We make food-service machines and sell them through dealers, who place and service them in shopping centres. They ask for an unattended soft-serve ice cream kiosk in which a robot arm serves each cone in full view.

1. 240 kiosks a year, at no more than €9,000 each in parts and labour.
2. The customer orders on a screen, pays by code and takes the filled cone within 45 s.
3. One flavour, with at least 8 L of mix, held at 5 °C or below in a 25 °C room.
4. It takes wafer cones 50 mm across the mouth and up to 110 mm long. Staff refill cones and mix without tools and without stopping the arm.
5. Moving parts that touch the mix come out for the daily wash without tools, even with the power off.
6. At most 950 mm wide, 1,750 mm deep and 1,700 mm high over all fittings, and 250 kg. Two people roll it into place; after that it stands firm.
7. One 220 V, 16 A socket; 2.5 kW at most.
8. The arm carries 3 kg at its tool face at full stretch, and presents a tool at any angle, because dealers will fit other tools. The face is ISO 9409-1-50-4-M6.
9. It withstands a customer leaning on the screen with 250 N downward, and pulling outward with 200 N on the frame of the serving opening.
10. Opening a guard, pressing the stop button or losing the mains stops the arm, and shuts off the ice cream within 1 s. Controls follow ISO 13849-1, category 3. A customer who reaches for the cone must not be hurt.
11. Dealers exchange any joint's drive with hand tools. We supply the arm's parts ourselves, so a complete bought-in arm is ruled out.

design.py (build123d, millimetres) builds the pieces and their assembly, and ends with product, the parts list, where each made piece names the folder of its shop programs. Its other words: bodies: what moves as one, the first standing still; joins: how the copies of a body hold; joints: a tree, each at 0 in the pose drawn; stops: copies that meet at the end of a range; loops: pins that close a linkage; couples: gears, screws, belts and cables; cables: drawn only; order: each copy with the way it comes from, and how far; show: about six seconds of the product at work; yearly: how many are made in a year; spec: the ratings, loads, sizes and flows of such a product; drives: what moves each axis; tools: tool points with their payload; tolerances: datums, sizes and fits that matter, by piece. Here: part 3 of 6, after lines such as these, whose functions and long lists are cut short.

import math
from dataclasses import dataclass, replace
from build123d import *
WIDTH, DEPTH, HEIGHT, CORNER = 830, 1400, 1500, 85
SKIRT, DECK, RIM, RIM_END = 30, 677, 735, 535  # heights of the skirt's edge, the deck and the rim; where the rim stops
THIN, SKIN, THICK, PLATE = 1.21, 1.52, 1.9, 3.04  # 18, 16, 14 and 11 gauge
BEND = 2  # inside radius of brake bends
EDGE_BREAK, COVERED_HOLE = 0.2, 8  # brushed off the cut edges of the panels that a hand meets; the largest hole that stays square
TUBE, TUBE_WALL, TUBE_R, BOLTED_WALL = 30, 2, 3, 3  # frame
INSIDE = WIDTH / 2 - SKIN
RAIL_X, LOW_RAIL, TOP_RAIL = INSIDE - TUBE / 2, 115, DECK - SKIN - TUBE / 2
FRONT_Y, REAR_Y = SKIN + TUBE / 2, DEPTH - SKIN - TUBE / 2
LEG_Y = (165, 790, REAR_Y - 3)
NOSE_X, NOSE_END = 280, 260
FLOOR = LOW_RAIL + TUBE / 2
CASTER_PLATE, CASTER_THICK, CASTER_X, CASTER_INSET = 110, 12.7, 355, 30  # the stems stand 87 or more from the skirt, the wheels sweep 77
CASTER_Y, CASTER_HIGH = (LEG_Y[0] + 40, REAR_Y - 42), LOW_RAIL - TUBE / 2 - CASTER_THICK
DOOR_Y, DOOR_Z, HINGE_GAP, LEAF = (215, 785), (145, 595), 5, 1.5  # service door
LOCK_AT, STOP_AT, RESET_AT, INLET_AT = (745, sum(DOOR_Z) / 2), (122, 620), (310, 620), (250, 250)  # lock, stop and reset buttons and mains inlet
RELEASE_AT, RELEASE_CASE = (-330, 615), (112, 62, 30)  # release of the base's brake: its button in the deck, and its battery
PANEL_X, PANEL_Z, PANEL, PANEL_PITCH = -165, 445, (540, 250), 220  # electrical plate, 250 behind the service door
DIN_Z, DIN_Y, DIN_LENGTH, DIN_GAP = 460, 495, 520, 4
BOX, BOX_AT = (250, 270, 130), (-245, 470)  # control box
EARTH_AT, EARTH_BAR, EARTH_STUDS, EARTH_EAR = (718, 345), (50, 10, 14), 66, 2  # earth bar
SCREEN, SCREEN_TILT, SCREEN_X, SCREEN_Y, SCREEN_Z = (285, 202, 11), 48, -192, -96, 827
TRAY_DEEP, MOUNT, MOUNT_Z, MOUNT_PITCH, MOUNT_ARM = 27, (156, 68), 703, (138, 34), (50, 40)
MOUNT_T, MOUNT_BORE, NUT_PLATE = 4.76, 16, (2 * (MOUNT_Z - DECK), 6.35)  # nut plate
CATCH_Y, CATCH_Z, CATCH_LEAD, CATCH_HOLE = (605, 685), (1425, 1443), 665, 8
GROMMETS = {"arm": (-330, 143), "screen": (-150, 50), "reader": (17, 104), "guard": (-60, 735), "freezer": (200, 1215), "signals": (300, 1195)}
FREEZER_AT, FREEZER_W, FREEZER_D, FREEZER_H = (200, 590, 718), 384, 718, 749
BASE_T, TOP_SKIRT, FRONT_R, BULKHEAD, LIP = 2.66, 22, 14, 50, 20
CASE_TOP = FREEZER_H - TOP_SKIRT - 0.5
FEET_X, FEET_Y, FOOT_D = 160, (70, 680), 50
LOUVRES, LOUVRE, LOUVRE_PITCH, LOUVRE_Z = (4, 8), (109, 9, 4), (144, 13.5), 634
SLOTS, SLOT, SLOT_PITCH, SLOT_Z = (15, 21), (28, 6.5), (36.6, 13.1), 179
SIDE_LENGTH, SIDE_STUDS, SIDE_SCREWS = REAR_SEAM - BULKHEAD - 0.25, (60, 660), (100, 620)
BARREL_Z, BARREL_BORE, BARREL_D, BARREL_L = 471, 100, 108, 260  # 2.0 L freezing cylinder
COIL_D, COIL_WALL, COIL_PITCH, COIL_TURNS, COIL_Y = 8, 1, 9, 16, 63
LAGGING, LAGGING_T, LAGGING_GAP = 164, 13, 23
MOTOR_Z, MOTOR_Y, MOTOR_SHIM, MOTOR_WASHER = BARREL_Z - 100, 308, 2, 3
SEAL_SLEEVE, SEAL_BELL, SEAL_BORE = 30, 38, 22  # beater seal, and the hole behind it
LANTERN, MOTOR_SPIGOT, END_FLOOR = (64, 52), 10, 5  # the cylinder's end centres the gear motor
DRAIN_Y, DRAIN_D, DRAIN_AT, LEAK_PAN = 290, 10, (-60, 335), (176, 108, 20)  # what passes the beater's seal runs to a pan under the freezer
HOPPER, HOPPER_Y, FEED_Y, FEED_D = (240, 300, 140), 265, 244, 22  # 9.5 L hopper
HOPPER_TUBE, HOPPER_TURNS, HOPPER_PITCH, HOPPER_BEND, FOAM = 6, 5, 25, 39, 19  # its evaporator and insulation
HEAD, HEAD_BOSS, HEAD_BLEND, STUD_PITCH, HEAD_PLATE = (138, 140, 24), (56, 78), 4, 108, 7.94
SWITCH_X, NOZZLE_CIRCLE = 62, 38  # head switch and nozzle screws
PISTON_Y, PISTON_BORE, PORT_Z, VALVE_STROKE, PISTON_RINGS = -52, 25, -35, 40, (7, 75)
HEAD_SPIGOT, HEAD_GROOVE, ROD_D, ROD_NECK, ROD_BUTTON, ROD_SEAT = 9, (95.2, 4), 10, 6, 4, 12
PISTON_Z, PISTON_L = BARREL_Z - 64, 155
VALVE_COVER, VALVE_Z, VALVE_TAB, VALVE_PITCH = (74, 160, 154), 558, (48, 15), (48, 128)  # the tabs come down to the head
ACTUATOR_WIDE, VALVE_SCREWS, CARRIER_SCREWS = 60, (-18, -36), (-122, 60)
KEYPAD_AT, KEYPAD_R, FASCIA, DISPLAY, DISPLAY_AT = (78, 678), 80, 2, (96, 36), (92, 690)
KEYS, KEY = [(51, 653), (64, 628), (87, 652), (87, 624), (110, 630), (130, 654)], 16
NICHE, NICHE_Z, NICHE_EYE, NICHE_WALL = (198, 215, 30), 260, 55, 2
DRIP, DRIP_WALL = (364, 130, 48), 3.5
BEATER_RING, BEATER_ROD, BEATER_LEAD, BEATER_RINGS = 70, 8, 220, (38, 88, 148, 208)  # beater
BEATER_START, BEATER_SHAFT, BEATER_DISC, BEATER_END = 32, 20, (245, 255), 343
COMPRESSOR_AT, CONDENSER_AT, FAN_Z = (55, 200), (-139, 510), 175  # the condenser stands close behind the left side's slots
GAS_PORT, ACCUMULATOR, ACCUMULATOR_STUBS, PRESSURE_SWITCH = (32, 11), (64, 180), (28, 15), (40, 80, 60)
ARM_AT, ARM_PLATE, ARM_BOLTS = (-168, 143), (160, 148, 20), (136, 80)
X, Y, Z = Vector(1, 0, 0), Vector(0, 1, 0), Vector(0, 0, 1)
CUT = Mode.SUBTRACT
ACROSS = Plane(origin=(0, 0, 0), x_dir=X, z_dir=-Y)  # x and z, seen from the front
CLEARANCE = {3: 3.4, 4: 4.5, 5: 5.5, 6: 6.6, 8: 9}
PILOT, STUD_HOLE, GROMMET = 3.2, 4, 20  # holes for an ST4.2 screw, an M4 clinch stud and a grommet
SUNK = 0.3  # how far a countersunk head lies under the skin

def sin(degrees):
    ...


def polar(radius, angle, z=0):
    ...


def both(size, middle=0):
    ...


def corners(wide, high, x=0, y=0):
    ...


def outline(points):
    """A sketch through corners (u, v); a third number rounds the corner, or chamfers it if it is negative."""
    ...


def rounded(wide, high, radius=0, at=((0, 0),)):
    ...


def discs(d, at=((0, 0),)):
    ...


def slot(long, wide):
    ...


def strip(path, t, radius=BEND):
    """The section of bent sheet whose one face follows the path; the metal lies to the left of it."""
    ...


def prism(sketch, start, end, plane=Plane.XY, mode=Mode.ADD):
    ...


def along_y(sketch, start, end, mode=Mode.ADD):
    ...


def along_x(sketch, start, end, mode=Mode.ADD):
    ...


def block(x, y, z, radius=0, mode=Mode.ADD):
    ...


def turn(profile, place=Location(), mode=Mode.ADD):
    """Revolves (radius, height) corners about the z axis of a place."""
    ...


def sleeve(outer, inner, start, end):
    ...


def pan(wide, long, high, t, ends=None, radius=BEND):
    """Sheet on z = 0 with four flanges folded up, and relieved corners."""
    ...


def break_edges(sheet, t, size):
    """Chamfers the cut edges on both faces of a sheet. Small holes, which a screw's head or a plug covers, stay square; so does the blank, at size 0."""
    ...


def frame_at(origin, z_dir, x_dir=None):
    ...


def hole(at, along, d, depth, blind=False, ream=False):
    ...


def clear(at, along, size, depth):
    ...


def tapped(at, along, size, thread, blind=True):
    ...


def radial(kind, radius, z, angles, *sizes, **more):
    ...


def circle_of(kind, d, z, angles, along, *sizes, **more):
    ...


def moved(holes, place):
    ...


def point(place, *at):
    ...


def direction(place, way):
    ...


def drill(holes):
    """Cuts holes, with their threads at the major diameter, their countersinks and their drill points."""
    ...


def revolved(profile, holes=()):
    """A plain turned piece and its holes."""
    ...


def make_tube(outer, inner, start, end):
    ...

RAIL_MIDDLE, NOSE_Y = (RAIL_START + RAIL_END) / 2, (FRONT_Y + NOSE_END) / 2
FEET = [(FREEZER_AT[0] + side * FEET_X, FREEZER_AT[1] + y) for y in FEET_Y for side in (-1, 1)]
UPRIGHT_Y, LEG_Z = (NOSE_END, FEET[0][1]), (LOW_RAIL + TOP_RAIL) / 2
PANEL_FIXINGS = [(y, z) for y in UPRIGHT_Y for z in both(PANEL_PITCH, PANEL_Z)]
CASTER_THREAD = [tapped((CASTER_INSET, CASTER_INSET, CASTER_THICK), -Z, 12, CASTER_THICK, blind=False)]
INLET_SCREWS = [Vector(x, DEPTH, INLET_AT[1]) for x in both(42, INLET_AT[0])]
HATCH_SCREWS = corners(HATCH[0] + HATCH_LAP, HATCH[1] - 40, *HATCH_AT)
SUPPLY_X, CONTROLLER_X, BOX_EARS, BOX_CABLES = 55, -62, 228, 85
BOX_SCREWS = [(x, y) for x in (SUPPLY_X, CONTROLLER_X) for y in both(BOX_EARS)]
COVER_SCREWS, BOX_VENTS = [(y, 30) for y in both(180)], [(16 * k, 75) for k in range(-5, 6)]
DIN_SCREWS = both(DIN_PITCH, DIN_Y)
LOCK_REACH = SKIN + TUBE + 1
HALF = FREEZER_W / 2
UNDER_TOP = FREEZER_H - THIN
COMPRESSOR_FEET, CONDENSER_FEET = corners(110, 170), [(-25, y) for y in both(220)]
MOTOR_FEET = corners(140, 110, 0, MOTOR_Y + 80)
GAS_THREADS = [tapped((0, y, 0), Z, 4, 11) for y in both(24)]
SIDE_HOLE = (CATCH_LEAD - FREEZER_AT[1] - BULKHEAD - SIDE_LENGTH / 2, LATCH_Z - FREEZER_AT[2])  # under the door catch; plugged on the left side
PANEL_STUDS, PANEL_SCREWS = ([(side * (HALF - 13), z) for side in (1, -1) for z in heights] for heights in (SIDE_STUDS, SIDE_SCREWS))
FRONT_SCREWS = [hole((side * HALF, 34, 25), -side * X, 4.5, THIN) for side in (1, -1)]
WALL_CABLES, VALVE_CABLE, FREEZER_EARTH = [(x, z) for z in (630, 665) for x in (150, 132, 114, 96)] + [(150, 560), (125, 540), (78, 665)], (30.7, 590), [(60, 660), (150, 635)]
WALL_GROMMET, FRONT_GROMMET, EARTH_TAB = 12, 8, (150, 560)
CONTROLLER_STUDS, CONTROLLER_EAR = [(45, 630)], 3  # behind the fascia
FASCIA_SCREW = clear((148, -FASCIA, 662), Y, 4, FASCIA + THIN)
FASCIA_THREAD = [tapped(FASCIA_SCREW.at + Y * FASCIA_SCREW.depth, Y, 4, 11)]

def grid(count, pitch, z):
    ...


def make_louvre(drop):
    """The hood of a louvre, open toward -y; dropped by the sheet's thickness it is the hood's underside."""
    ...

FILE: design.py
def make_side_blank(edge=EDGE_BREAK):
    """The side panel before its vents: x along it, y up, its outside on z = 0."""
    with BuildPart() as panel:
        along_y(strip([(SIDE_LENGTH / 2, -LIP), (SIDE_LENGTH / 2, 0), (-SIDE_LENGTH / 2, 0), (-SIDE_LENGTH / 2, -LIP)], THIN), BASE_T, CASE_TOP)
        for d, heights in ((CLEARANCE[4], SIDE_STUDS), (PILOT, SIDE_SCREWS)):
            along_x(discs(d, [(z, -13) for z in heights]), *both(SIDE_LENGTH), CUT)
        prism(discs(CATCH_HOLE, [SIDE_HOLE]), -THIN, 0, mode=CUT)
        break_edges(panel, THIN, edge)
    return panel.part


def make_hood():
    with BuildPart() as hood:
        add(make_louvre(0))
        add(make_louvre(THIN), mode=CUT)
        lip = hood.faces().sort_by(Axis.Y)[0].edges()
        chamfer(lip.filter_by(lambda edge: max(v.Z for v in edge.vertices()) > LOUVRE[2] - THIN / 2), EDGE_BREAK)
    return hood.part


def make_vent_slot():
    """The room of one slot; its edge is broken on the outside."""
    with BuildPart() as room:
        extrude(rounded(*(size + 2 * EDGE_BREAK for size in SLOT)), -EDGE_BREAK, taper=45)
        prism(rounded(*SLOT), -THIN, 0)
    return room.part


def make_freezer_side():
    louvres, hood, vent = grid(LOUVRES, LOUVRE_PITCH, LOUVRE_Z), make_hood().solid(), make_vent_slot().solid()
    with BuildPart() as panel:
        add(make_side_blank())
        add(Compound([Pos(*at, -THIN) * Solid.make_box(*LOUVRE[:2], THIN).translate((-LOUVRE[0] / 2, -LOUVRE[1] / 2)) for at in louvres]), mode=CUT)
        add(Compound([Pos(at) * hood for at in louvres]))
        add(Compound([Pos(at) * vent for at in grid(SLOTS, SLOT_PITCH, SLOT_Z)]), mode=CUT)
    return panel.part


def make_freezer_top(edge=EDGE_BREAK):
    """Drawn flanges up."""
    with BuildPart() as top:
        pan(FREEZER_W + 2, FREEZER_D + 2 * (BEND + THIN), TOP_SKIRT, THIN)
        prism(rounded(HOPPER[0] - 2 * THIN, HOPPER[1] - 2 * THIN, HOPPER_CORNER, [(0, HOPPER_Y - FREEZER_D / 2)]), 0, THIN, mode=CUT)  # flush with the hopper's wall
        break_edges(top, THIN, edge)
    return top.part


HOPPER_FLOOR, HOPPER_R, HOPPER_CORNER, PROBE_Y = UNDER_TOP - HOPPER[2], 20, 35, FEED_Y + 70
HOPPER_HOLES = [hole((0, FEED_Y, HOPPER_FLOOR), Z, FEED_D + 0.2, THIN), hole((0, PROBE_Y, HOPPER_FLOOR), Z, 8, THIN)]


def make_hopper_form(wall, top=UNDER_TOP):
    """The hopper's room, or with its wall the outside."""
    with BuildPart() as form:
        block(both(HOPPER[0] + 2 * (wall - THIN)), both(HOPPER[1] + 2 * (wall - THIN), HOPPER_Y), (HOPPER_FLOOR + THIN - wall, top), HOPPER_CORNER + wall)
        fillet(form.edges().group_by(Axis.Z)[0], HOPPER_R + wall)
    return form.part


def make_hopper_trough():
    """Drawn in one piece, round in every corner."""
    with BuildPart() as trough:
        add(make_hopper_form(THIN))
        add(make_hopper_form(0), mode=CUT)
        drill(HOPPER_HOLES)
    return trough.part


WRAP_X, WRAP_Y = both(HOPPER[0] + HOPPER_TUBE + 0.1), both(HOPPER[1] + HOPPER_TUBE + 0.1, HOPPER_Y)
WRAP_Z, WRAP_END = [UNDER_TOP - 12 - k * HOPPER_PITCH for k in range(HOPPER_TURNS)], WRAP_Y[0] + HOPPER_BEND
FOAM_WIDE, FOAM_LONG, FOAM_HIGH = HOPPER[0] + 2 * HOPPER_TUBE, HOPPER[1] + 2 * HOPPER_TUBE, HOPPER[2] + FOAM
FOAM_Z, FOAM_PORT = (HOPPER_FLOOR - FOAM, UNDER_TOP), (FOAM_WIDE / 2 - 9, HOPPER_Y - FOAM_LONG / 2 + 9)


def make_hopper_cooler():
    """Evaporator: copper tube soldered round all four walls, from the level of the mix to the floor; each turn steps down across the front."""
    (left, right), (front, rear) = WRAP_X, WRAP_Y
    turns = [(x, y, z) for z in WRAP_Z for x, y in ((right, front), (right, rear), (left, rear), (left, front))]
    with BuildPart() as coil:
        with BuildLine() as path:
            FilletPolyline((right, WRAP_END, WRAP_Z[0]), *turns[1:-1], (left, WRAP_END, WRAP_Z[-1]), radius=HOPPER_BEND)
        with BuildSketch(Plane((right, WRAP_END, WRAP_Z[0]), z_dir=Y)):
            Circle(HOPPER_TUBE / 2)
            Circle(HOPPER_TUBE / 2 - COIL_WALL, mode=CUT)
        sweep(path=path.wire())
    return coil.part


def make_floor_foam():
    """One of two halves, which close round the feed pipe and the probe; the cooler's tubes leave by the front corners."""
    with BuildPart() as foam:
        block((0, FOAM_WIDE / 2), both(FOAM_LONG, HOPPER_Y), both(FOAM))
        prism(discs(FEED_D + 0.6, [(0, FEED_Y)]), *both(FOAM), mode=CUT)
        prism(discs(11, [(0, PROBE_Y)]), *both(FOAM), mode=CUT)
        prism(rounded(28, 28, 5, [(FOAM_WIDE / 2, HOPPER_Y - FOAM_LONG / 2)]), *both(FOAM), mode=CUT)  # closed with cork putty, which isn't drawn
    return foam.part


def make_lid_guide():
    """Reaches into the hopper, so that the lid can't slide off."""
    half = HOPPER[0] / 2 - 14
    with BuildPart() as guide:
        along_y(strip([(-half, 15), (-half, 0), (half, 0), (half, 15)], THIN), *both(HOPPER[1] - 28))
    return guide.part


def make_hopper_lid():
    with BuildPart() as lid:
        pan(HOPPER[0] + 16, HOPPER[1] + 16, 11, THIN)
    return lid.part


def make_level_probe():
    return revolved([(0, -20), (3.97, -20), (3.97, 0), (7, 0), (7, 10), (2, 14), (2, 55, 1.5), (0, 55)])


FEED_START = BARREL_Z + BARREL_BORE / 2 + 0.3
FEED_LENGTH = HOPPER_FLOOR + THIN - FEED_START
FEED_HIGH = HOPPER[2] + 3  # above a full hopper's mix, which stands at 133
FEED_PROFILE = [(6, -25), (FEED_D / 2 - 2.15, -25, -0.6), (FEED_D / 2 - 2.15, 0), (FEED_D / 2, 0), (FEED_D / 2, FEED_HIGH, -0.5), (6, FEED_HIGH)]
FEED_HOLE = radial(hole, FEED_D / 2, 5, [0], 4, 5.5)


def make_feed_tube():
    """Meters mix through its side hole and air through its top."""
    return revolved(FEED_PROFILE, FEED_HOLE)


CYLINDER_HOLE = [hole((0, -BARREL_D / 2, FEED_Y), Y, FEED_D, 5.5)]
CYLINDER_MOUTH = [(BARREL_BORE / 2 + 1, 0), (BARREL_BORE / 2, 2)]  # leads the head's O-ring in


def make_cylinder():
    return revolved([*CYLINDER_MOUTH, (BARREL_BORE / 2, BARREL_L), (BARREL_D / 2, BARREL_L), (BARREL_D / 2, 0)], CYLINDER_HOLE)


def cylinder_end(stock=0):
    """A cup with a round inside corner, butt-welded right through to the tube. The beater's seal runs on its flat floor; behind that is a drained lantern."""
    floor, bore = END_FLOOR - stock, BARREL_BORE / 2 - stock
    return [(SEAL_BORE / 2, floor, -1.5 - stock), (bore, floor, END_CORNER - stock), (bore, 0), (BARREL_D / 2, 0), (BARREL_D / 2, 2 * END_FLOOR, -0.5), (LANTERN[0] / 2, 2 * END_FLOOR),
            (LANTERN[0] / 2, LANTERN_END, -0.5), (LANTERN[1] / 2, LANTERN_END, -1), (LANTERN[1] / 2, 16), (SEAL_BORE / 2, 16)]


LANTERN_END, END_CORNER = MOTOR_Y - BARREL_L, 4
LANTERN_DRAIN = radial(tapped, LANTERN[0] / 2, DRAIN_Y - BARREL_L, [90], 8, 6.5, blind=False)
COIL_R, COIL_LENGTH = (BARREL_D + COIL_D) / 2 + 0.05, COIL_PITCH * COIL_TURNS + COIL_D


def make_coil():
    """Evaporator: copper tube wound on the cylinder."""
    return make_tube(2 * COIL_R + COIL_D, 2 * COIL_R - COIL_D, 0, COIL_LENGTH)


def make_half_shell(*sizes):
    with BuildPart() as shell:
        turn(sleeve(*sizes))
        split(bisect_by=Plane.YZ)
    return shell.part


def make_lagging(bore, gap):
    """A foam ring that opens round the cylinder; its gap passes a pipe or the head switch."""
    with BuildPart() as ring:
        turn(sleeve(LAGGING, bore, 0, LAGGING_T))
        block((0, LAGGING), both(gap), (0, LAGGING_T), mode=CUT)
    return ring.part


def make_leak_pan():
    with BuildPart() as dish:
        block(both(LEAK_PAN[0]), both(LEAK_PAN[1]), (0, LEAK_PAN[2]), 15)
        block(both(LEAK_PAN[0] - 1.6), both(LEAK_PAN[1] - 1.6), (0.8, LEAK_PAN[2]), 14.2, CUT)
    return dish.part


def make_gas_valve(d, high):
    """A refrigerant valve with two solder ends; on it stands a coil or a spring housing."""
    with BuildPart() as valve:
        block(both(24), both(40), (0, 2 * GAS_PORT[1]), 3)
        along_y(discs(8, [(0, GAS_PORT[1])]), *both(2 * GAS_PORT[0]))
        prism(discs(d), 2 * GAS_PORT[1], high)
        drill(GAS_THREADS)
    return valve.part


def make_accumulator():
    d, high = ACCUMULATOR
    with BuildPart() as vessel:
        turn([(0, 0), (d / 2, 0, 8), (d / 2, high, 12), (0, high)])
        prism(discs(COIL_D, [(x, 0) for x in both(ACCUMULATOR_STUBS[0])]), high, high + ACCUMULATOR_STUBS[1])
        drill(GAS_THREADS)
    return vessel.part


def make_pressure_switch():
    with BuildPart() as switch:
        prism(rounded(*PRESSURE_SWITCH[:2], 4), 0, PRESSURE_SWITCH[2])
        drill(GAS_THREADS)
    return switch.part


STUDS = corners(STUD_PITCH, STUD_PITCH)
BRACKET_SCREWS = (615 - BARREL_Z, 690 - BARREL_Z)
HEAD_PLATE_THREADS = [tapped((x, 0, z), Y, 8, HEAD_PLATE, blind=False) for x, z in [*STUDS, (SWITCH_X, 0)]] + [tapped((0, 0, z), Y, 4, HEAD_PLATE, blind=False) for z in BRACKET_SCREWS]


def make_head_plate():
    side, neck, top = STUD_PITCH / 2 + 16, 24, BRACKET_SCREWS[1] + 14
    with BuildPart() as plate:
        along_y(outline([(-side, -side, 8), (side, -side, 8), (side, side, 8), (neck, side, 8), (neck, top, 8), (-neck, top, 8), (-neck, side, 8), (-side, side, 8)]), 0, HEAD_PLATE)
        along_y(discs(BARREL_D + 0.3), 0, HEAD_PLATE, CUT)
        drill(HEAD_PLATE_THREADS)
    return plate.part


def keypad_openings(play, start, end, mode):
    along_y(rounded(DISPLAY[0] + play, DISPLAY[1] + play, 2, [DISPLAY_AT]), start, end, mode)
    along_y(rounded(KEY + play, KEY + play, 4, KEYS), start, end, mode)


def make_freezer_front():
    with BuildPart() as front:
        prism(strip([(-HALF, BULKHEAD - 0.5), (-HALF, 0), (HALF, 0), (HALF, BULKHEAD - 0.5)], THIN, FRONT_R), BASE_T, CASE_TOP)
        along_y(rounded(*NICHE[:2], 16, [(0, NICHE_Z)]), 0, THIN, CUT)
        along_y(discs(BARREL_D + 0.6, [(0, BARREL_Z)]), 0, THIN, CUT)
        along_y(discs(9, [(x, BARREL_Z + z) for x, z in STUDS]), 0, THIN, CUT)
        along_y(discs(4.5, [(0, BARREL_Z + z) for z in BRACKET_SCREWS]), 0, THIN, CUT)
        along_y(discs(FRONT_GROMMET, [VALVE_CABLE]), 0, THIN, CUT)
        along_y(discs(10, [(SWITCH_X, BARREL_Z)]), 0, THIN, CUT)
        along_y(discs(STUD_HOLE, CONTROLLER_STUDS), 0, THIN, CUT)
        keypad_openings(1, 0, THIN, CUT)
        drill([*FRONT_SCREWS, FASCIA_SCREW])
    return front.part


def make_keypad_fascia():
    with BuildPart() as fascia:
        along_y(discs(2 * KEYPAD_R, [KEYPAD_AT]), -FASCIA, 0)
        block((VALVE_COVER[0] / 2 + 1, HALF), (-FASCIA, 0), (0, CASE_TOP), mode=Mode.INTERSECT)
        keypad_openings(0.6, -FASCIA, 0, CUT)
        drill([FASCIA_SCREW])
    return fascia.part


def make_freezer_controller():
    with BuildPart() as controller:
        along_y(rounded(126, 104, 3, [(97, 664)]), THIN, 36)
        keypad_openings(0, -2.2, THIN, Mode.ADD)
        along_y(discs(13, CONTROLLER_STUDS), THIN + CONTROLLER_EAR, 36, CUT)
        along_y(discs(4.5, CONTROLLER_STUDS), THIN, THIN + CONTROLLER_EAR, CUT)
        drill(FASCIA_THREAD)
    return controller.part


def make_tub(wide, long, deep, corner, draft, edge):
    """A solid whose mouth lies on z = 0; it narrows by the draft to a rounded floor."""
    less = deep * math.tan(math.radians(draft))
    with BuildPart() as tub:
        extrude(rounded(wide, long, corner), deep, taper=draft)
        fillet(tub.edges().group_by(Axis.Z)[-1], min(edge, corner - less - 1))
    return tub.part


NICHE_SHAPE, NICHE_FLANGE = (*NICHE, 16, 10, 8), 10
NICHE_HOLE = [hole((0, -NICHE_EYE, NICHE[2]), Z, 18, NICHE_WALL)]


def make_niche():
    with BuildPart() as niche:
        prism(rounded(NICHE[0] + 2 * NICHE_FLANGE, NICHE[1] + 2 * NICHE_FLANGE), 0, NICHE_WALL)
        add(make_tub(NICHE[0] + 2 * NICHE_WALL, NICHE[1] + 2 * NICHE_WALL, NICHE[2] + NICHE_WALL, 16 + NICHE_WALL, 10, 8 + NICHE_WALL))
        add(make_tub(*NICHE_SHAPE), mode=CUT)
        drill(NICHE_HOLE)
    return niche.part


DRIP_SHAPE = (DRIP[0] - 2 * DRIP_WALL, DRIP[1] - 2 * DRIP_WALL, DRIP[2] - DRIP_WALL, 12, 3, 4)


def make_drip_tray():
    """Drawn mouth down."""
    with BuildPart() as tray:
        add(make_tub(*DRIP, 12 + DRIP_WALL, 3, 4 + DRIP_WALL))
        add(make_tub(*DRIP_SHAPE), mode=CUT)
    return tray.part


def make_drip_grid():
    high, deep = DRIP[2] - DRIP_WALL - 3, DRIP[1] - 20
    with BuildPart() as drain:
        along_x(strip([(deep / 2, 0), (deep / 2, high), (-deep / 2, high), (-deep / 2, 0)], THIN), *both(DRIP[0] - 28))
        prism(rounded(5, 56, 2.4, [(side * x, 0) for side in (1, -1) for x in (85, 105, 125)]), 0, high, mode=CUT)
        prism(discs(40), 0, high, mode=CUT)
    return drain.part


HEAD_STUDS = [hole((x, -HEAD[2], z), Y, 9, HEAD[2]) for x, z in STUDS]
IDLER_D, IDLER_SEAT = 12, 24
HEAD_BACK = [hole((0, HEAD_SPIGOT, PORT_Z), -Y, 18, HEAD_SPIGOT - PISTON_Y - 6), hole((0, HEAD_SPIGOT, 0), -Y, IDLER_D - 0.03, IDLER_SEAT + 1, blind=True, ream=True),
             tapped((SWITCH_X, 0, 0), -Y, 6, 14)]  # port, idler and magnet
HEAD_ENDS = [hole((0, PISTON_Y, HEAD[1] / 2), -Z, PISTON_BORE, HEAD[1], ream=True), *(tapped((x, PISTON_Y, -HEAD[1] / 2), Z, 4, 10.5) for x in both(NOZZLE_CIRCLE))]
HEAD_HOLES = HEAD_STUDS + HEAD_BACK + HEAD_ENDS


def make_head():
    with BuildPart() as head:
        along_y(rounded(*HEAD[:2], 12), -HEAD[2], 0)
        prism(rounded(HEAD[0], 2 * HEAD[2], HEAD_BLEND), *both(HEAD[1]), mode=Mode.INTERSECT)
        along_y(rounded(HEAD_BOSS[0], HEAD[1], 8), -HEAD_BOSS[1], -HEAD[2])
        fillet(head.edges().group_by(Axis.Y)[0], HEAD_BLEND)
        along_y(discs(BARREL_BORE - 0.3), 0, HEAD_SPIGOT)
        turn(sleeve(BARREL_BORE, HEAD_GROOVE[0], *both(HEAD_GROOVE[1], -HEAD_SPIGOT / 2)), Location(ACROSS), CUT)
        drill(HEAD_HOLES)  # the port's edge is rounded by hand where the lower O-ring passes it; drawn sharp
    return head.part


PISTON_PROFILE = [(0, 0), (PISTON_BORE / 2 - 0.15, 0, -1), (PISTON_BORE / 2 - 0.15, PISTON_L, -1), (0, PISTON_L)]
PISTON_GROOVES = [sleeve(PISTON_BORE + 1, 21, *both(3.15, z)) for z in PISTON_RINGS]
PISTON_SLOTS = ((ROD_NECK + 0.35, ROD_SEAT), (ROD_D + 0.5, ROD_BUTTON + 0.2))  # wide, and high above the slot's floor

def make_piston():
    """A T-slot, open to the rear, takes the rod's button, so that head and piston slide off without power or tools."""
    with BuildPart() as piston:
        turn(PISTON_PROFILE)
        for groove in PISTON_GROOVES:
            turn(groove, mode=CUT)
        for wide, high in PISTON_SLOTS:
            prism(Pos(0, PISTON_BORE / 2) * Rot(0, 0, 90) * slot(PISTON_BORE + wide, wide), PISTON_L - ROD_SEAT, PISTON_L - ROD_SEAT + high, mode=CUT)
    return piston.part


NOZZLE_PROFILE = [(9, 5), (PISTON_BORE / 2 - 0.1, 5, -0.5), (PISTON_BORE / 2 - 0.1, 0), (24, 0), (24, -3), (14.5, -3), (10, -12), (7, -12), (7, -2)]
NOZZLE_SCREWS = circle_of(clear, NOZZLE_CIRCLE, -3, (0, 180), Z, 4, 3)
IDLER_PROFILE = [(0, -IDLER_SEAT), (IDLER_D / 2 + 0.03, -IDLER_SEAT, -1), (IDLER_D / 2 + 0.03, 0), (IDLER_D / 2 + 0.03, 60, -2), (0, 60)]
STAR_THREAD = [tapped((0, 0, 0), Z, 8, 31)]


def make_star_nut():
    with BuildPart() as nut:
        turn([(0, 0), (6.5, 0), (6.5, 18), (9, 44), (9, 58, 3), (0, 58)])
        for angle in (45, 135):
            prism(Rot(0, 0, angle) * rounded(42, 11, 5), 44, 56)
        drill(STAR_THREAD)
    return nut.part


BRACKET_WIDE, VALVE_PIN_Z, COVER_MIDDLE = ACTUATOR_WIDE + 2 * THICK, 655, VALVE_Z + VALVE_COVER[2] / 2
VALVE_HOLES = [clear((side * BRACKET_WIDE / 2, y, VALVE_PIN_Z), -side * X, 4, THICK) for side in (1, -1) for y in VALVE_SCREWS]
CARRIER_HOLES = [clear((side * BRACKET_WIDE / 2, CARRIER_SCREWS[0], z), -side * X, 4, THICK) for side in (1, -1) for z in both(CARRIER_SCREWS[1], VALVE_PIN_Z)]
VALVE_THREADS = [tapped(h.at + h.along * h.depth, h.along, 4, 12) for h in VALVE_HOLES + CARRIER_HOLES]
COVER_HOLES = [clear((x, -VALVE_COVER[1], z), Y, 3, THIN) for x, z in corners(*VALVE_PITCH, 0, COVER_MIDDLE)]
CARRIER_THREADS = [tapped(h.at + Y * THIN, Y, 3, THICK, blind=False) for h in COVER_HOLES]


def make_valve_bracket():
    half = BRACKET_WIDE / 2
    with BuildPart() as bracket:
        prism(strip([(half, -44), (half, 0), (-half, 0), (-half, -44)], THICK), 602, 704)
        along_y(discs(4.5, [(0, BARREL_Z + z) for z in BRACKET_SCREWS]), -THICK, 0, CUT)
        drill(VALVE_HOLES)
    return bracket.part


def make_cover_carrier():
    half, front = BRACKET_WIDE / 2, THIN - VALVE_COVER[1]
    with BuildPart() as carrier:
        prism(strip([(-half, CARRIER_SCREWS[0] + 8), (-half, front), (half, front), (half, CARRIER_SCREWS[0] + 8)], THICK), *both(VALVE_PITCH[1] + 14, COVER_MIDDLE))
        drill(CARRIER_HOLES + CARRIER_THREADS)
    return carrier.part


def make_valve_cover():
    """One of two like cheeks, which are welded to the front."""
    front, top, tab = THIN - VALVE_COVER[1], VALVE_Z + VALVE_COVER[2], VALVE_Z - VALVE_TAB[1]
    with BuildPart() as cheek:
        along_x(outline([(front, VALVE_Z), (-VALVE_TAB[0], VALVE_Z, 4), (-VALVE_TAB[0], tab, 2), (-0.5, tab), (-0.5, top), (front, top)]), *both(THIN))
    return cheek.part


def make_cover_front():
    with BuildPart() as front:
        along_y(rounded(VALVE_COVER[0], VALVE_COVER[2], 0, [(0, COVER_MIDDLE)]), -VALVE_COVER[1], THIN - VALVE_COVER[1])
        drill(COVER_HOLES)
    return front.part


ROD_Z = PISTON_Z + PISTON_L - ROD_SEAT


def make_valve_actuator():
    bottom = PISTON_Z + PISTON_L + VALVE_STROKE + 2
    with BuildPart() as case:
        block(both(ACTUATOR_WIDE), (-132, -8), (bottom, bottom + 102), 5)
        drill(VALVE_THREADS + [hole((0, PISTON_Y, bottom), Z, 10.06, 92)])
    return case.part


def make_valve_rod():
    r, neck = ROD_D / 2, ROD_NECK / 2
    return revolved([(0, 0), (r, 0, -0.4), (r, ROD_BUTTON), (neck, ROD_BUTTON), (neck, ROD_SEAT + 1), (r, ROD_SEAT + 1), (r, 104), (0, 104)])


BEATER_PROFILE = [(0, BEATER_DISC[0]), (BEATER_RING / 2, BEATER_DISC[0], -0.5), (BEATER_RING / 2, BEATER_DISC[1], -0.5), (BEATER_SHAFT / 2, BEATER_DISC[1], 1),
                  (BEATER_SHAFT / 2, BEATER_END - 7), (BEATER_SHAFT / 2 - 4, BEATER_END), (0, BEATER_END)]
BEATER_FLATS, BEATER_HELIX = (16, BEATER_END - 30), (BEATER_RING + BEATER_ROD) / 2 + 0.02
RING_WALL, RING_WIDE, BEATER_PIN, GUIDE_PIN = 4, 20, (5, 14), 20
RING_PINS = [h for z in both(11) for h in radial(hole, BEATER_RING / 2, z, [0], BEATER_PIN[0] - 0.02, RING_WALL + 0.2, ream=True)]
GUIDE_PINS = radial(hole, BEATER_RING / 2, sum(BEATER_DISC) / 2, (90, 210, 330), BEATER_PIN[0] - 0.02, 7, blind=True, ream=True)  # they end 1 from the wall, and lead the shaft into its hole
SCRAPER_FOOT, SCRAPER_BACK, SCRAPER_L = 39, 45, 64
SCRAPER_HOLES = [hole((SCRAPER_FOOT, 0, h.at.Z), X, BEATER_PIN[0] + 0.3, SCRAPER_BACK - SCRAPER_FOOT) for h in RING_PINS]
PUSHER_SPIGOT, PUSHER_R, PUSHER_NOSE, PUSHER_BACK = BEATER_RING - 2 * RING_WALL - 0.7, BARREL_BORE / 2 - 0.4, HEAD_SPIGOT + 1, BEATER_RINGS[0] - RING_WIDE / 2
PUSHER_WEB, PUSHER_L, PUSHER_SLOT = PUSHER_BACK - 4, PUSHER_BACK + RING_WIDE, (6.35, 20)
PUSHER_TWIST, PUSHER_SEATS = 8.5, [h for pin in RING_PINS for h in radial(hole, PUSHER_SPIGOT / 2, BEATER_RINGS[0] + pin.at.Z, [0], BEATER_PIN[0] + 0.3, 11, blind=True)]
VANES, VANE_ARC, VANE_ROOT, VANE_RISE = 3, 80, 26, 12
VANE_REACH = PUSHER_R * sin(VANE_ARC / 2)
PUSHER_PROFILE = [(0, PUSHER_NOSE), (PUSHER_R, PUSHER_NOSE), (PUSHER_R, PUSHER_BACK), (PUSHER_SPIGOT / 2, PUSHER_BACK), (PUSHER_SPIGOT / 2, PUSHER_L, -0.8), (0, PUSHER_L)]
PUSHER_BORE = replace(hole((0, 0, PUSHER_NOSE), Z, IDLER_D + 0.4, PUSHER_L - PUSHER_NOSE), sink=IDLER_D + 2)


def vane_plan():
    return (discs(2 * PUSHER_R) - discs(2 * VANE_ROOT)) & outline([(0, 0), *(tuple(polar(2 * PUSHER_R, a))[:2] for a in both(VANE_ARC))])


def make_end_pusher():
    """Three pitched vanes sweep the port and wedge the mix into it. It twists on to the first ring's pins like a bayonet:
    they click through the narrow mouths of their seats, and the drive presses them home."""
    with BuildPart() as vane:
        prism(vane_plan(), PUSHER_NOSE, PUSHER_BACK)
        split(bisect_by=Plane((0, VANE_REACH, PUSHER_NOSE), z_dir=(0, VANE_RISE, 2 * VANE_REACH)))
    with BuildPart() as pusher:
        turn(PUSHER_PROFILE)
        turn(sleeve(BARREL_BORE, 24, PUSHER_NOSE, PUSHER_WEB), mode=CUT)
        turn(sleeve(BARREL_BORE, BEATER_RING, PUSHER_WEB, PUSHER_BACK), mode=CUT)
        with PolarLocations(0, VANES):
            add(vane.part)
        prism(Rot(0, 0, PUSHER_TWIST) * Pos(PUSHER_SLOT[1] + 10, 0) * slot(20, PUSHER_SLOT[0]), PUSHER_BACK + 1, PUSHER_L, mode=CUT)
        drill([PUSHER_BORE, *PUSHER_SEATS])
    return pusher.part


def make_beater_shaft():
    with BuildPart() as shaft:
        turn(BEATER_PROFILE)
        for side in (1, -1):
            block(both(10, side * (BEATER_FLATS[0] / 2 + 5)), both(30), (BEATER_FLATS[1], BEATER_END), mode=CUT)
        drill(GUIDE_PINS)
    return shaft.part


def make_beater_seal():
    """A bell-mouthed sleeve, stretched on the shaft, that comes out with the beater. It is 13 long when free and 10 fitted; the mix presses its lip harder on the floor."""
    bore, back, floor = BEATER_SHAFT / 2 - 0.3, BEATER_DISC[1], BARREL_L + END_FLOOR + 0.6
    return revolved([(bore, back, 1), (SEAL_SLEEVE / 2, back, 1), (SEAL_SLEEVE / 2, floor - 5, 2), (SEAL_BELL / 2, floor - 1.2), (SEAL_BELL / 2, floor), (SEAL_BELL / 2 - 2.5, floor), (bore + 2.5, floor - 4), (bore, floor - 4)])


def make_beater_ring():
    return revolved(sleeve(BEATER_RING, BEATER_RING - 2 * RING_WALL, *both(RING_WIDE)), RING_PINS)


def make_beater_rod():
    """Left-handed: the beater turns clockwise as seen from the motor, and drives the mix forward."""
    with BuildPart() as rod:
        with BuildLine() as path:
            Helix(BEATER_LEAD, BEATER_LEAD, BEATER_HELIX, lefthand=True)
        with BuildSketch(Plane(path.line @ 0, z_dir=path.line % 0)):
            Circle(BEATER_ROD / 2)
        sweep(is_frenet=True)
    return rod.part


def make_scraper():
    """Floats on two pins. Silicone springs set its edge on the wall, and the mix under its raked face presses it harder."""
    edge, heel = polar(BARREL_BORE / 2 - 0.01, 15), polar(BARREL_BORE / 2 - 0.1, 13.2)
    with BuildPart() as blade:
        prism(outline([(SCRAPER_FOOT, -8, 1), (SCRAPER_BACK, -8, 1), (SCRAPER_BACK, 4.8, 5), (heel.X, heel.Y), (edge.X, edge.Y), (SCRAPER_FOOT, 7, 2)]), *both(SCRAPER_L))
        drill(SCRAPER_HOLES)
    return blade.part


def foot_threads(points, z=0):
    return [tapped((x, y, z), Z, 6, 16) for x, y in points]


def make_gear_motor():
    with BuildPart() as motor:
        block(both(170), (MOTOR_Y + 10, MOTOR_Y + 150), (MOTOR_Z, MOTOR_Z + 26), 8)
        along_y(rounded(120, 150, 20, [(0, BARREL_Z - 15)]), MOTOR_Y, MOTOR_Y + 120)
        along_y(discs(128, [(0, BARREL_Z - 10)]), MOTOR_Y + 120, MOTOR_Y + 300)
        along_y(discs(140, [(0, BARREL_Z - 10)]), MOTOR_Y + 300, MOTOR_Y + 350)
        block((60, 92), (MOTOR_Y + 160, MOTOR_Y + 240), both(70, BARREL_Z - 10), 4)
        along_y(discs(LANTERN[1] - 0.03, [(0, BARREL_Z)]), MOTOR_Y - MOTOR_SPIGOT, MOTOR_Y)
        along_y(discs(36.06, [(0, BARREL_Z)]), MOTOR_Y - MOTOR_SPIGOT, MOTOR_Y + 50, CUT)
        along_y(discs(40, [(0, BARREL_Z)]), MOTOR_Y + 40, MOTOR_Y + 50, CUT)
        drill(foot_threads(MOTOR_FEET, MOTOR_Z))
    return motor.part


def make_gear_motor_output():
    with BuildPart() as output:
        turn([(0, MOTOR_Y + 49.9), (19.9, MOTOR_Y + 49.9), (19.9, MOTOR_Y + 40.1), (18, MOTOR_Y + 40.1), (18, MOTOR_Y - MOTOR_SPIGOT), (0, MOTOR_Y - MOTOR_SPIGOT)])
        prism(discs(BEATER_SHAFT + 0.1), MOTOR_Y - MOTOR_SPIGOT, BEATER_FLATS[1] + 1, mode=CUT)
        prism(discs(BEATER_SHAFT + 0.1) & rounded(BEATER_FLATS[0] + 0.1, 30), MOTOR_Y, BEATER_END, mode=CUT)  # its floor takes the beater's thrust
    return output.part


def make_compressor():
    with BuildPart() as compressor:
        block(both(160), both(210), (24, 215), 75)
        fillet(compressor.edges().group_by(Axis.Z)[-1], 55)
        block(both(130), both(190), (20, 24), 12)
        prism(discs(28, COMPRESSOR_FEET), 0, 20)
        block((70, 100), both(60), (70, 140), 4)
        drill(foot_threads(COMPRESSOR_FEET))
    return compressor.part


FAN_SCREWS = [clear((x, y, 3), -Z, 4, 3) for x, y in corners(260, 260)]
FAN_THREADS = [tapped((0, h.at.X, FAN_Z + h.at.Y), -X, 4, 11) for h in FAN_SCREWS]


def make_condenser():
    with BuildPart() as condenser:
        block((-50, 0), both(340), (0, 335))
        along_x(rounded(4, 236, 0, [(10 * k, FAN_Z) for k in range(-12, 13)]), -50, 0, CUT)  # air passages between the fins
        drill(foot_threads(CONDENSER_FEET) + FAN_THREADS)
    return condenser.part


def make_fan_frame():
    with BuildPart() as fan:
        block(both(290), both(290), (0, 3), 10)
        prism(discs(262), 0, 60)
        prism(discs(256), 0, 60, mode=CUT)
        prism(rounded(258, 12), 56, 60)
        prism(rounded(12, 258), 56, 60)
        for d in range(100, 256, 20):  # finger guard
            turn(sleeve(d + 2, d - 2, 58, 60))
        turn([(0, 12), (4, 12), (4, 38), (42, 38), (42, 60), (0, 60)])
        drill(FAN_SCREWS)
    return fan.part


def make_fan_impeller():
    with BuildPart() as impeller:
        turn([(0, 8), (45, 8, 5), (45, 37.5), (4.04, 37.5), (4.04, 11.9), (0, 11.9)])
        for angle in range(0, 360, 72):
            prism(rounded(86, 56, 14, [(81, 0)]), -0.8, 0.8, Plane(Pos(0, 0, 23) * Rot(0, 0, angle) * Rot(25, 0, 0)))
    return impeller.part


# ---------------------------------------------------------------- where each copy goes, what holds it, and in what order
PLACES, BODIES, JOINS, JOINTS, COUPLES, LOOPS, DRIVES, STOPS, CABLES, ORDER = {}, {"frame": []}, [], [], [], [], [], [], [], []
HERE = Location()
SITE = Rot(0, 0, -90)  # the kiosk is laid out from its serving side, and stands with that side to the left


def put(piece, place=HERE, body="frame", **joins):
    """A further copy of a piece; joins name the copies that it is welded, glued or pressed to."""
    PLACES.setdefault(piece, []).append(SITE * place)
    copy = f"{piece}-{len(PLACES[piece])}"
    BODIES.setdefault(body, []).append(copy)
    JOINS.extend([copy, other, how] for how, others in joins.items() for other in ([others] if isinstance(others, str) else others))
    return copy


def line(place, way=Z):
    return {"at": (SITE * place).position, "axis": direction(SITE * place, way)}


def step(steps, copies, way=None, travel=60, path=(), **more):
    """Copies come in from one direction, or along a path."""
    copies = [copies] if isinstance(copies, str) else list(copies)
    if path:
        more["path"] = [point(SITE, move) for move in path]
    elif way is not None and steps:
        more |= {"from": point(SITE, way), "travel": travel}
    steps.append({"put": copies, **more})
    return copies[0] if len(copies) == 1 else copies


def aside(steps, name, group, way=None, travel=60, **more):
    steps.append({"group": name, "steps": group})
    step(steps, "@" + name, way, travel, **more)


# Machine screws in tapped metal get medium thread lock (food grade in the freezer); it isn't listed among the joins
def screw(steps, piece, place, holes, body="frame", then=()):
    """A screw in each hole of the piece at that place; those that point one way go in together, and may come from further off."""
    ways = {}
    for h in moved(holes, place):
        copy = put(piece, frame_at(h.at + h.along * (SUNK if h.sink else 0), -h.along), body)
        ways.setdefault(tuple(round(-v, 6) + 0 for v in h.along), []).append(copy)
    for way, copies in ways.items():
        step(steps, copies, way, 30, path=then and [Vector(way) * 30, *then])


def heads(points, along):
    return [hole(at, along, 0, 0) for at in points]


def hinge(name, on, moves, place, way=Z, **more):
    JOINTS.append({"name": name, "type": "hinge", "on": on, "moves": moves, **line(place, way), **more})


def slide(name, on, moves, place, start, end):
    JOINTS.append({"name": name, "type": "slide", "on": on, "moves": moves, **line(place), "range": [start, end]})


def cable(d, finish, *legs):
    """Each leg: a body, a place, and points in that place."""
    stops = [(body, point(SITE * place, at)) for body, place, *points in legs for at in points]
    runs = [b[1] - a[1] for a, b in zip(stops, stops[1:])]
    ways = [(a.normalized() * b.length + b.normalized() * a.length).normalized() for a, b in zip(runs[:1] + runs, runs + runs[-1:])]
    CABLES.append({"d": d, "finish": finish, "through": [[body, at, way] for (body, at), way in zip(stops, ways)]})


def copies(piece, shape):
    return [place * shape for place in PLACES[piece]]


def lying(x, y, z, way=X):
    return frame_at((x, y, z), -X if way == Z else Z, way)


def weld_ring(z, sides, front, crosses, noses, legs=()):
    """One level of the frame: side rails, cross rails, and the nose between the chamfers."""
    rails = [put(sides, lying(side * RAIL_X, RAIL_MIDDLE, z, Y), weld=legs[3 * k:3 * k + 3]) for k, side in enumerate((1, -1))]
    across = [put(name, lying(0, y, z), weld=rails) for name, y in crosses]
    stubs = [put(name, lying(x, NOSE_Y, z, Y), weld=across[0]) for name, x in noses]
    nose = put(front, lying(0, FRONT_Y, z), weld=stubs)
    for copies in ([rails] if legs else [rails[0], across, rails[1]]) + [across] * bool(legs) + [stubs, nose]:
        step(ORDER, copies, Z)
    return rails, across, nose


def build_cabinet():
    noses = [("Nose rail", x) for x in (NOSE_X, -NOSE_X)]
    low, low_cross, low_nose = weld_ring(LOW_RAIL, "Side rail", "Front rail", [("Cross rail", y) for y in (*UPRIGHT_Y, REAR_Y)], noses)
    inward = {(1, 0): 90, (1, 1): 180, (-1, 0): 0, (-1, 1): 270}
    feet = [(Pos(side * CASTER_X, y, CASTER_HIGH) * Rot(0, 0, inward[side, j]), low[k], low_cross[-j]) for k, side in enumerate((1, -1)) for j, y in enumerate(CASTER_Y)]
    step(ORDER, [put("Caster plate", place, weld=rails) for place, *rails in feet], -Z)
    step(ORDER, put("Floor pan", Pos(0, 0, FLOOR), weld=low_cross), Z)
    legs = step(ORDER, [put("Leg", lying(side * RAIL_X, y, LEG_Z, Z), weld=low[k]) for k, side in enumerate((1, -1)) for y in LEG_Y], Z)
    step(ORDER, [put("Upright", lying(PANEL_X + TUBE / 2, y, LEG_Z, Z), weld=rails) for y, *rails in zip(UPRIGHT_Y, low_cross, ("Cross rail-4", "Freezer rail-1"))], Z)
    top, top_cross, top_nose = weld_ring(TOP_RAIL, "Post rail", "Hoop rail", [("Cross rail", NOSE_END), *(("Freezer rail", FREEZER_AT[1] + y) for y in FEET_Y), ("Cross rail", REAR_Y)],
                                         noses + [("Arm bearer", x) for x in both(ARM_BOLTS[0], ARM_AT[0])], legs)
    step(ORDER, put("Deck", Pos(0, 0, DECK), weld=top + top_cross), Z)
    step(ORDER, put("Front skin", weld=[low_nose, top_nose]), -Y)
    step(ORDER, put("Screen nut plate", frame_at((SCREEN_X, SKIN + NUT_PLATE[1], MOUNT_Z), -Y, X), weld=["Deck-1", "Front skin-1"]), Z, 80)
    step(ORDER, put("Rear skin", weld=[low_cross[-1], top_cross[-1]]), Y)
    step(ORDER, put("Right skin", weld=[low[0], top[0], "Front skin-1"]), X)
    step(ORDER, put("Left skin", weld=[low[1], top[1], "Front skin-1"]), -X)
    step(ORDER, put("Earth tab", SKIN_TAB, weld="Left skin-1"), path=[(20, 0, 0), (0, 100, 0), (-100, 0, 0)])

    stems = [point(place, CASTER_THREAD[0].at) for place, *_ in feet]
    step(ORDER, [put("Caster", Pos(at.X, at.Y, 0) * Rot(0, 0, 180 * (at.Y > DEPTH / 2)), glue=f"Caster plate-{k}") for k, at in enumerate(stems, 1)], -Z, 30)  # thread lock
    step(ORDER, [put("Deck gland", Pos(*at, DECK)) for at in GROMMETS.values()], Z, 20)
    for x, y in GROMMETS.values():
        step(ORDER, put("Gland nut", Pos(x, y, DECK - SKIN - 5)), path=[(0, 0, -120), (BOX_AT[0] - x, 0, 0), (0, BOX_AT[1] - y, 0), THROUGH_DOOR[1]])


def lined_up(units):
    """Units (wide, high, deep) side by side on the rail; each gets its place in front of its sizes."""
    start, row = (DIN_GAP - sum(size[0] + DIN_GAP for size in units.values())) / 2, {}
    for name, size in units.items():
        row[name] = (start + size[0] / 2, *size)
        start += size[0] + DIN_GAP
    return row


DIN = frame_at((PANEL_X - SKIN, DIN_Y, DIN_Z), -X, -Y)
DIN_UNITS = lined_up({"Breaker": (36, 85, 75), "Freezer contactor": (36, 85, 65), "Safety relay": (23, 100, 110), "Guard relay": (23, 100, 110), "Supply 24 V": (40, 125, 115), "Arm breaker": (18, 85, 75),
                      "Contactor": (45, 80, 85), "Second contactor": (45, 80, 85), "Inrush limiter": (23, 90, 70), "Valve buffer": (36, 100, 110), "Relay module": (70, 90, 62), "Router": (45, 90, 80)})
CONTROL_BOX = Pos(*BOX_AT, FLOOR + THIN)
INLET = frame_at((INLET_AT[0], DEPTH, INLET_AT[1]), Y, X)
STOP, RESET = (frame_at((-WIDTH / 2, *at), -X, Y) for at in (STOP_AT, RESET_AT))
RELEASE, RELEASE_BATTERY = Pos(*RELEASE_AT, DECK), Pos(-315, 730, FLOOR + THIN)
EARTH = frame_at((PANEL_X - SKIN, *EARTH_AT), -X, Y)
SKIN_TAB, DOOR_TAB = (frame_at((-INSIDE, DOOR_Y[0] + y, 500), X, Z) for y in (-16, 45))  # earth tabs
BOX_TAB = CONTROL_BOX * frame_at((0, BOX[1] / 2, 50), Y, X)
THROUGH_DOOR = [(0, 0, 40), (-800, 0, 0)]


def build_switchgear():
    """The plate is wired on the bench, and goes in after the screws under the deck."""
    steps = []
    plate = step(steps, put("Electrical plate", Pos(PANEL_X, 0, 0)))
    step(steps, [put("Clinch stud", EARTH * Pos(x, 0, -SKIN), press=plate) for x in both(EARTH_STUDS)], X, 20)
    rail = step(steps, put("Top-hat rail", DIN), -X)
    screw(steps, "Sheet screw", DIN, heads([(y - DIN_Y, 0, 1) for y in DIN_SCREWS], -Z))
    step(steps, [put(name, DIN * Pos(x, 0, 0), snap=rail) for name, (x, *_) in DIN_UNITS.items()], -X)
    step(steps, put("Earth bar", EARTH), -X)
    screw(steps, "Stud nut", EARTH, heads([(x, 0, EARTH_EAR) for x in both(EARTH_STUDS)], -Z))
    aside(ORDER, "switchgear", steps, -X, 300)
    screw(ORDER, "Sheet screw", HERE, heads([(PANEL_X - SKIN, y, z) for y, z in PANEL_FIXINGS], X), then=[(-270, 0, 0)])
    step(ORDER, put("Box cover", CONTROL_BOX), path=[(-10, 0, 0), (0, 0, 20), THROUGH_DOOR[1]])  # once the box is wired to the plate
    screw(ORDER, "Sheet screw", CONTROL_BOX, heads([(-BOX[0] / 2, y, z) for y, z in COVER_SCREWS], X), then=THROUGH_DOOR[1:])
    step(ORDER, put("Rear hatch"), Y)
    screw(ORDER, "Sheet screw", HERE, heads([(x, DEPTH + THIN, z) for x, z in HATCH_SCREWS], -Y))


def build_electrics():
    box = []
    base = step(box, put("Box base", CONTROL_BOX))
    step(box, put("Earth tab", BOX_TAB, weld=base), Y, 20)
    for end in (1, -1):
        step(box, [put("Box grommet", CONTROL_BOX * frame_at((x, end * BOX[1] / 2, BOX_CABLES), end * Y), snap=base) for x in (SUPPLY_X, CONTROLLER_X)], end * Y, 20)
    aside(ORDER, "control box", box, path=THROUGH_DOOR)
    step(ORDER, [put("Supply 48 V", CONTROL_BOX * Pos(SUPPLY_X, 0, THIN)), put("Motion controller", CONTROL_BOX * Pos(CONTROLLER_X, 0, THIN))], path=THROUGH_DOOR)
    screw(ORDER, "Sheet screw", CONTROL_BOX, heads([(x, y, THIN + 1.5) for x, y in BOX_SCREWS], -Z), then=[(0, 0, 160), THROUGH_DOOR[1]])
    step(ORDER, put("Mains inlet", INLET), Y, 40)
    screw(ORDER, "Sheet screw", Pos(0, 3, 0), heads(INLET_SCREWS, -Y))
    for name, place in (("Stop button", STOP), ("Reset button", RESET)):
        step(ORDER, put(name, place), -X)
        step(ORDER, put("Stop button nut", place * Pos(0, 0, -SKIN - 5)), path=[(80, 0, 0), (0, 400, -60), (-200, 0, 0)])
    step(ORDER, put("Release button", RELEASE), Z)
    step(ORDER, put("Stop button nut", RELEASE * Pos(0, 0, -SKIN - 5)), path=[(0, 0, -120), THROUGH_DOOR[1]])
    step(ORDER, put("Release battery", RELEASE_BATTERY, glue="Floor pan-1"), path=THROUGH_DOOR)


def build_service_door():
    pivot, lock, door = Pos(-WIDTH / 2 - LEAF, DOOR_Y[0] + HINGE_GAP / 2, sum(DOOR_Z) / 2) * Rot(0, 180, 0), frame_at((-WIDTH / 2, *LOCK_AT), -X, Y), []
    step(door, put("Service door", Pos(-WIDTH / 2, 0, 0), "service door"))
    step(door, [put("Door hinge", pivot, weld="Left skin-1"), put("Door hinge leaf", pivot, "service door", weld="Service door-1")], -X)  # hung before the cabinet is coated, but listed last
    step(door, put("Earth tab", DOOR_TAB, "service door", weld="Service door-1"), X)
    step(door, [put("Lock body", lock, "service door"), put("Lock plug", lock, "lock")], -X)
    step(door, put("Lock nut", lock * Pos(0, 0, -SKIN - 4), "service door"), X)
    step(door, put("Lock tongue", lock * Pos(0, 0, -LOCK_REACH), "lock"), X)
    step(door, put("Lock washer", lock * Pos(0, 0, -LOCK_REACH - PLATE - 1), "lock"), X)
    screw(door, "Panel screw", lock, heads([(0, 0, -LOCK_REACH - PLATE - 1)], Z), "lock")
    aside(ORDER, "service door", door, turn={**line(Pos(-WIDTH / 2, DOOR_Y[1] - 2, 0)), "angle": -2}, path=[(0, -20, 0), (-200, 0, 0)])  # the tongue hooks in first
    hinge("lock", "service door", "lock", lock, range=[0, 90], holds_by=["Lock plug-1", "Lock body-1"])
    hinge("service door", "frame", "service door", pivot, -Z, range=[0, 180], after={"lock": 90})


FREEZER = Pos(*FREEZER_AT)
BARREL = FREEZER * frame_at((0, 0, BARREL_Z), Y, X)
HEAD_AT = FREEZER * Pos(0, 0, BARREL_Z)
NICHE_AT = FREEZER * frame_at((0, THIN, NICHE_Z), Y, X)
CONDENSER = FREEZER * Pos(*CONDENSER_AT, BASE_T)
FAN = CONDENSER * frame_at((0, 0, FAN_Z), X, Y)
COMPRESSOR = FREEZER * Pos(*COMPRESSOR_AT, BASE_T)
FREEZER_LUGS = [Pos(*at, BASE_T) * Rot(0, 0, -90) for at in FREEZER_EARTH]  # the incoming earth has a stud to itself


def build_freezer_chassis(steps):
    base = step(steps, put("Freezer base", FREEZER))
    step(steps, [put("Clinch stud", FREEZER * Pos(*at, 0), press=base) for at in FREEZER_EARTH], -Z, 20)
    step(steps, [put("Freezer foot", Pos(x, y, DECK), weld=base) for x, y in FEET], -Z)
    barrel = []
    cylinder = step(barrel, put("Cylinder", BARREL))
    step(barrel, put("Cylinder end", BARREL * Pos(0, 0, BARREL_L), weld=cylinder), Y)
    pipe = step(barrel, put("Feed pipe", FREEZER * Pos(0, FEED_Y, FEED_START), weld=cylinder), Z)
    step(barrel, put("Evaporator coil", BARREL * Pos(0, 0, COIL_Y), solder=cylinder), -Y, 230)
    bulkhead = step(barrel, put("Bulkhead", FREEZER, weld=[cylinder, base]), -Y)
    step(barrel, [put("Clinch stud", FREEZER * frame_at((x, BULKHEAD - THICK, z), Y), press=bulkhead) for x, z in PANEL_STUDS], -Y, 20)
    step(barrel, put("Head plate", HEAD_AT * Pos(0, THIN, 0), weld=cylinder), -Y)
    # Held by its bulkhead, the welded and brazed barrel now has bore, weld root and floor ground and honed as one. No later weld comes within 45 of it.
    aside(steps, "barrel", barrel, Z)
    shelf = step(steps, put("Motor shelf", FREEZER, weld=bulkhead), X, 320)
    rear = step(steps, put("Rear wall", FREEZER, weld=[base, shelf]), Y)
    hopper = []
    trough = step(hopper, put("Hopper trough", FREEZER, weld=pipe))
    step(hopper, put("Freezer top", FREEZER * Pos(0, FREEZER_D / 2, FREEZER_H) * Rot(0, 180, 0), weld=[trough, bulkhead, rear]), Z)
    step(hopper, put("Hopper cooler", FREEZER, solder=trough), -Z, 150)
    aside(steps, "hopper", hopper, Z, 160)


def insulate_hopper(steps):
    middle, down = sum(FOAM_Z) / 2, (0, 0, -25)
    for k, side in enumerate((-1, 1), 1):
        step(steps, put("Floor foam", FREEZER * Pos(0, 0, FOAM_Z[0] + FOAM / 2) * Rot(0, 90 - 90 * side, 0), glue="Hopper trough-1"), side * X, 220)
        step(steps, put("Side foam", FREEZER * frame_at((side * FOAM_WIDE / 2, HOPPER_Y, middle), side * X, Y), glue=["Freezer top-1", f"Floor foam-{k}"]), path=[(side * 2, 0, 0), down, (side * 100, 0, 0)])
    for side in (-1, 1):
        step(steps, put("End foam", FREEZER * frame_at((0, HOPPER_Y + side * FOAM_LONG / 2, middle), side * Y, X), glue=["Freezer top-1", "Side foam-1", "Side foam-2"]), path=[(0, side * 2, 0), down, (350, 0, 0)])


def insulate_cylinder(steps):
    """Rings fill what the shells leave bare; their gaps face the head switch, the coil's two tails and the feed pipe."""
    back = BARREL_L + 2 * END_FLOOR
    rings = [(BULKHEAD - THICK - k * LAGGING_T, 0) for k in (1, 2, 3)] + [(BULKHEAD, 180)] + [(back - k * LAGGING_T, angle) for k, angle in enumerate((270, 270, 270, 180), 1)]
    for z, angle in rings:
        step(steps, put("Cylinder foam", BARREL * Pos(0, 0, z) * Rot(0, 0, angle), glue="Cylinder-1"), in_place="opened")
    step(steps, put("Lantern foam", BARREL * Pos(0, 0, back) * Rot(0, 0, 270), glue="Cylinder end-1"), in_place="opened")
    for angle in (0, 180):
        step(steps, put("Pipe foam", FREEZER * Pos(0, FEED_Y, 0) * Rot(0, 0, angle), glue="Feed pipe-1"), polar(1, angle), 220)
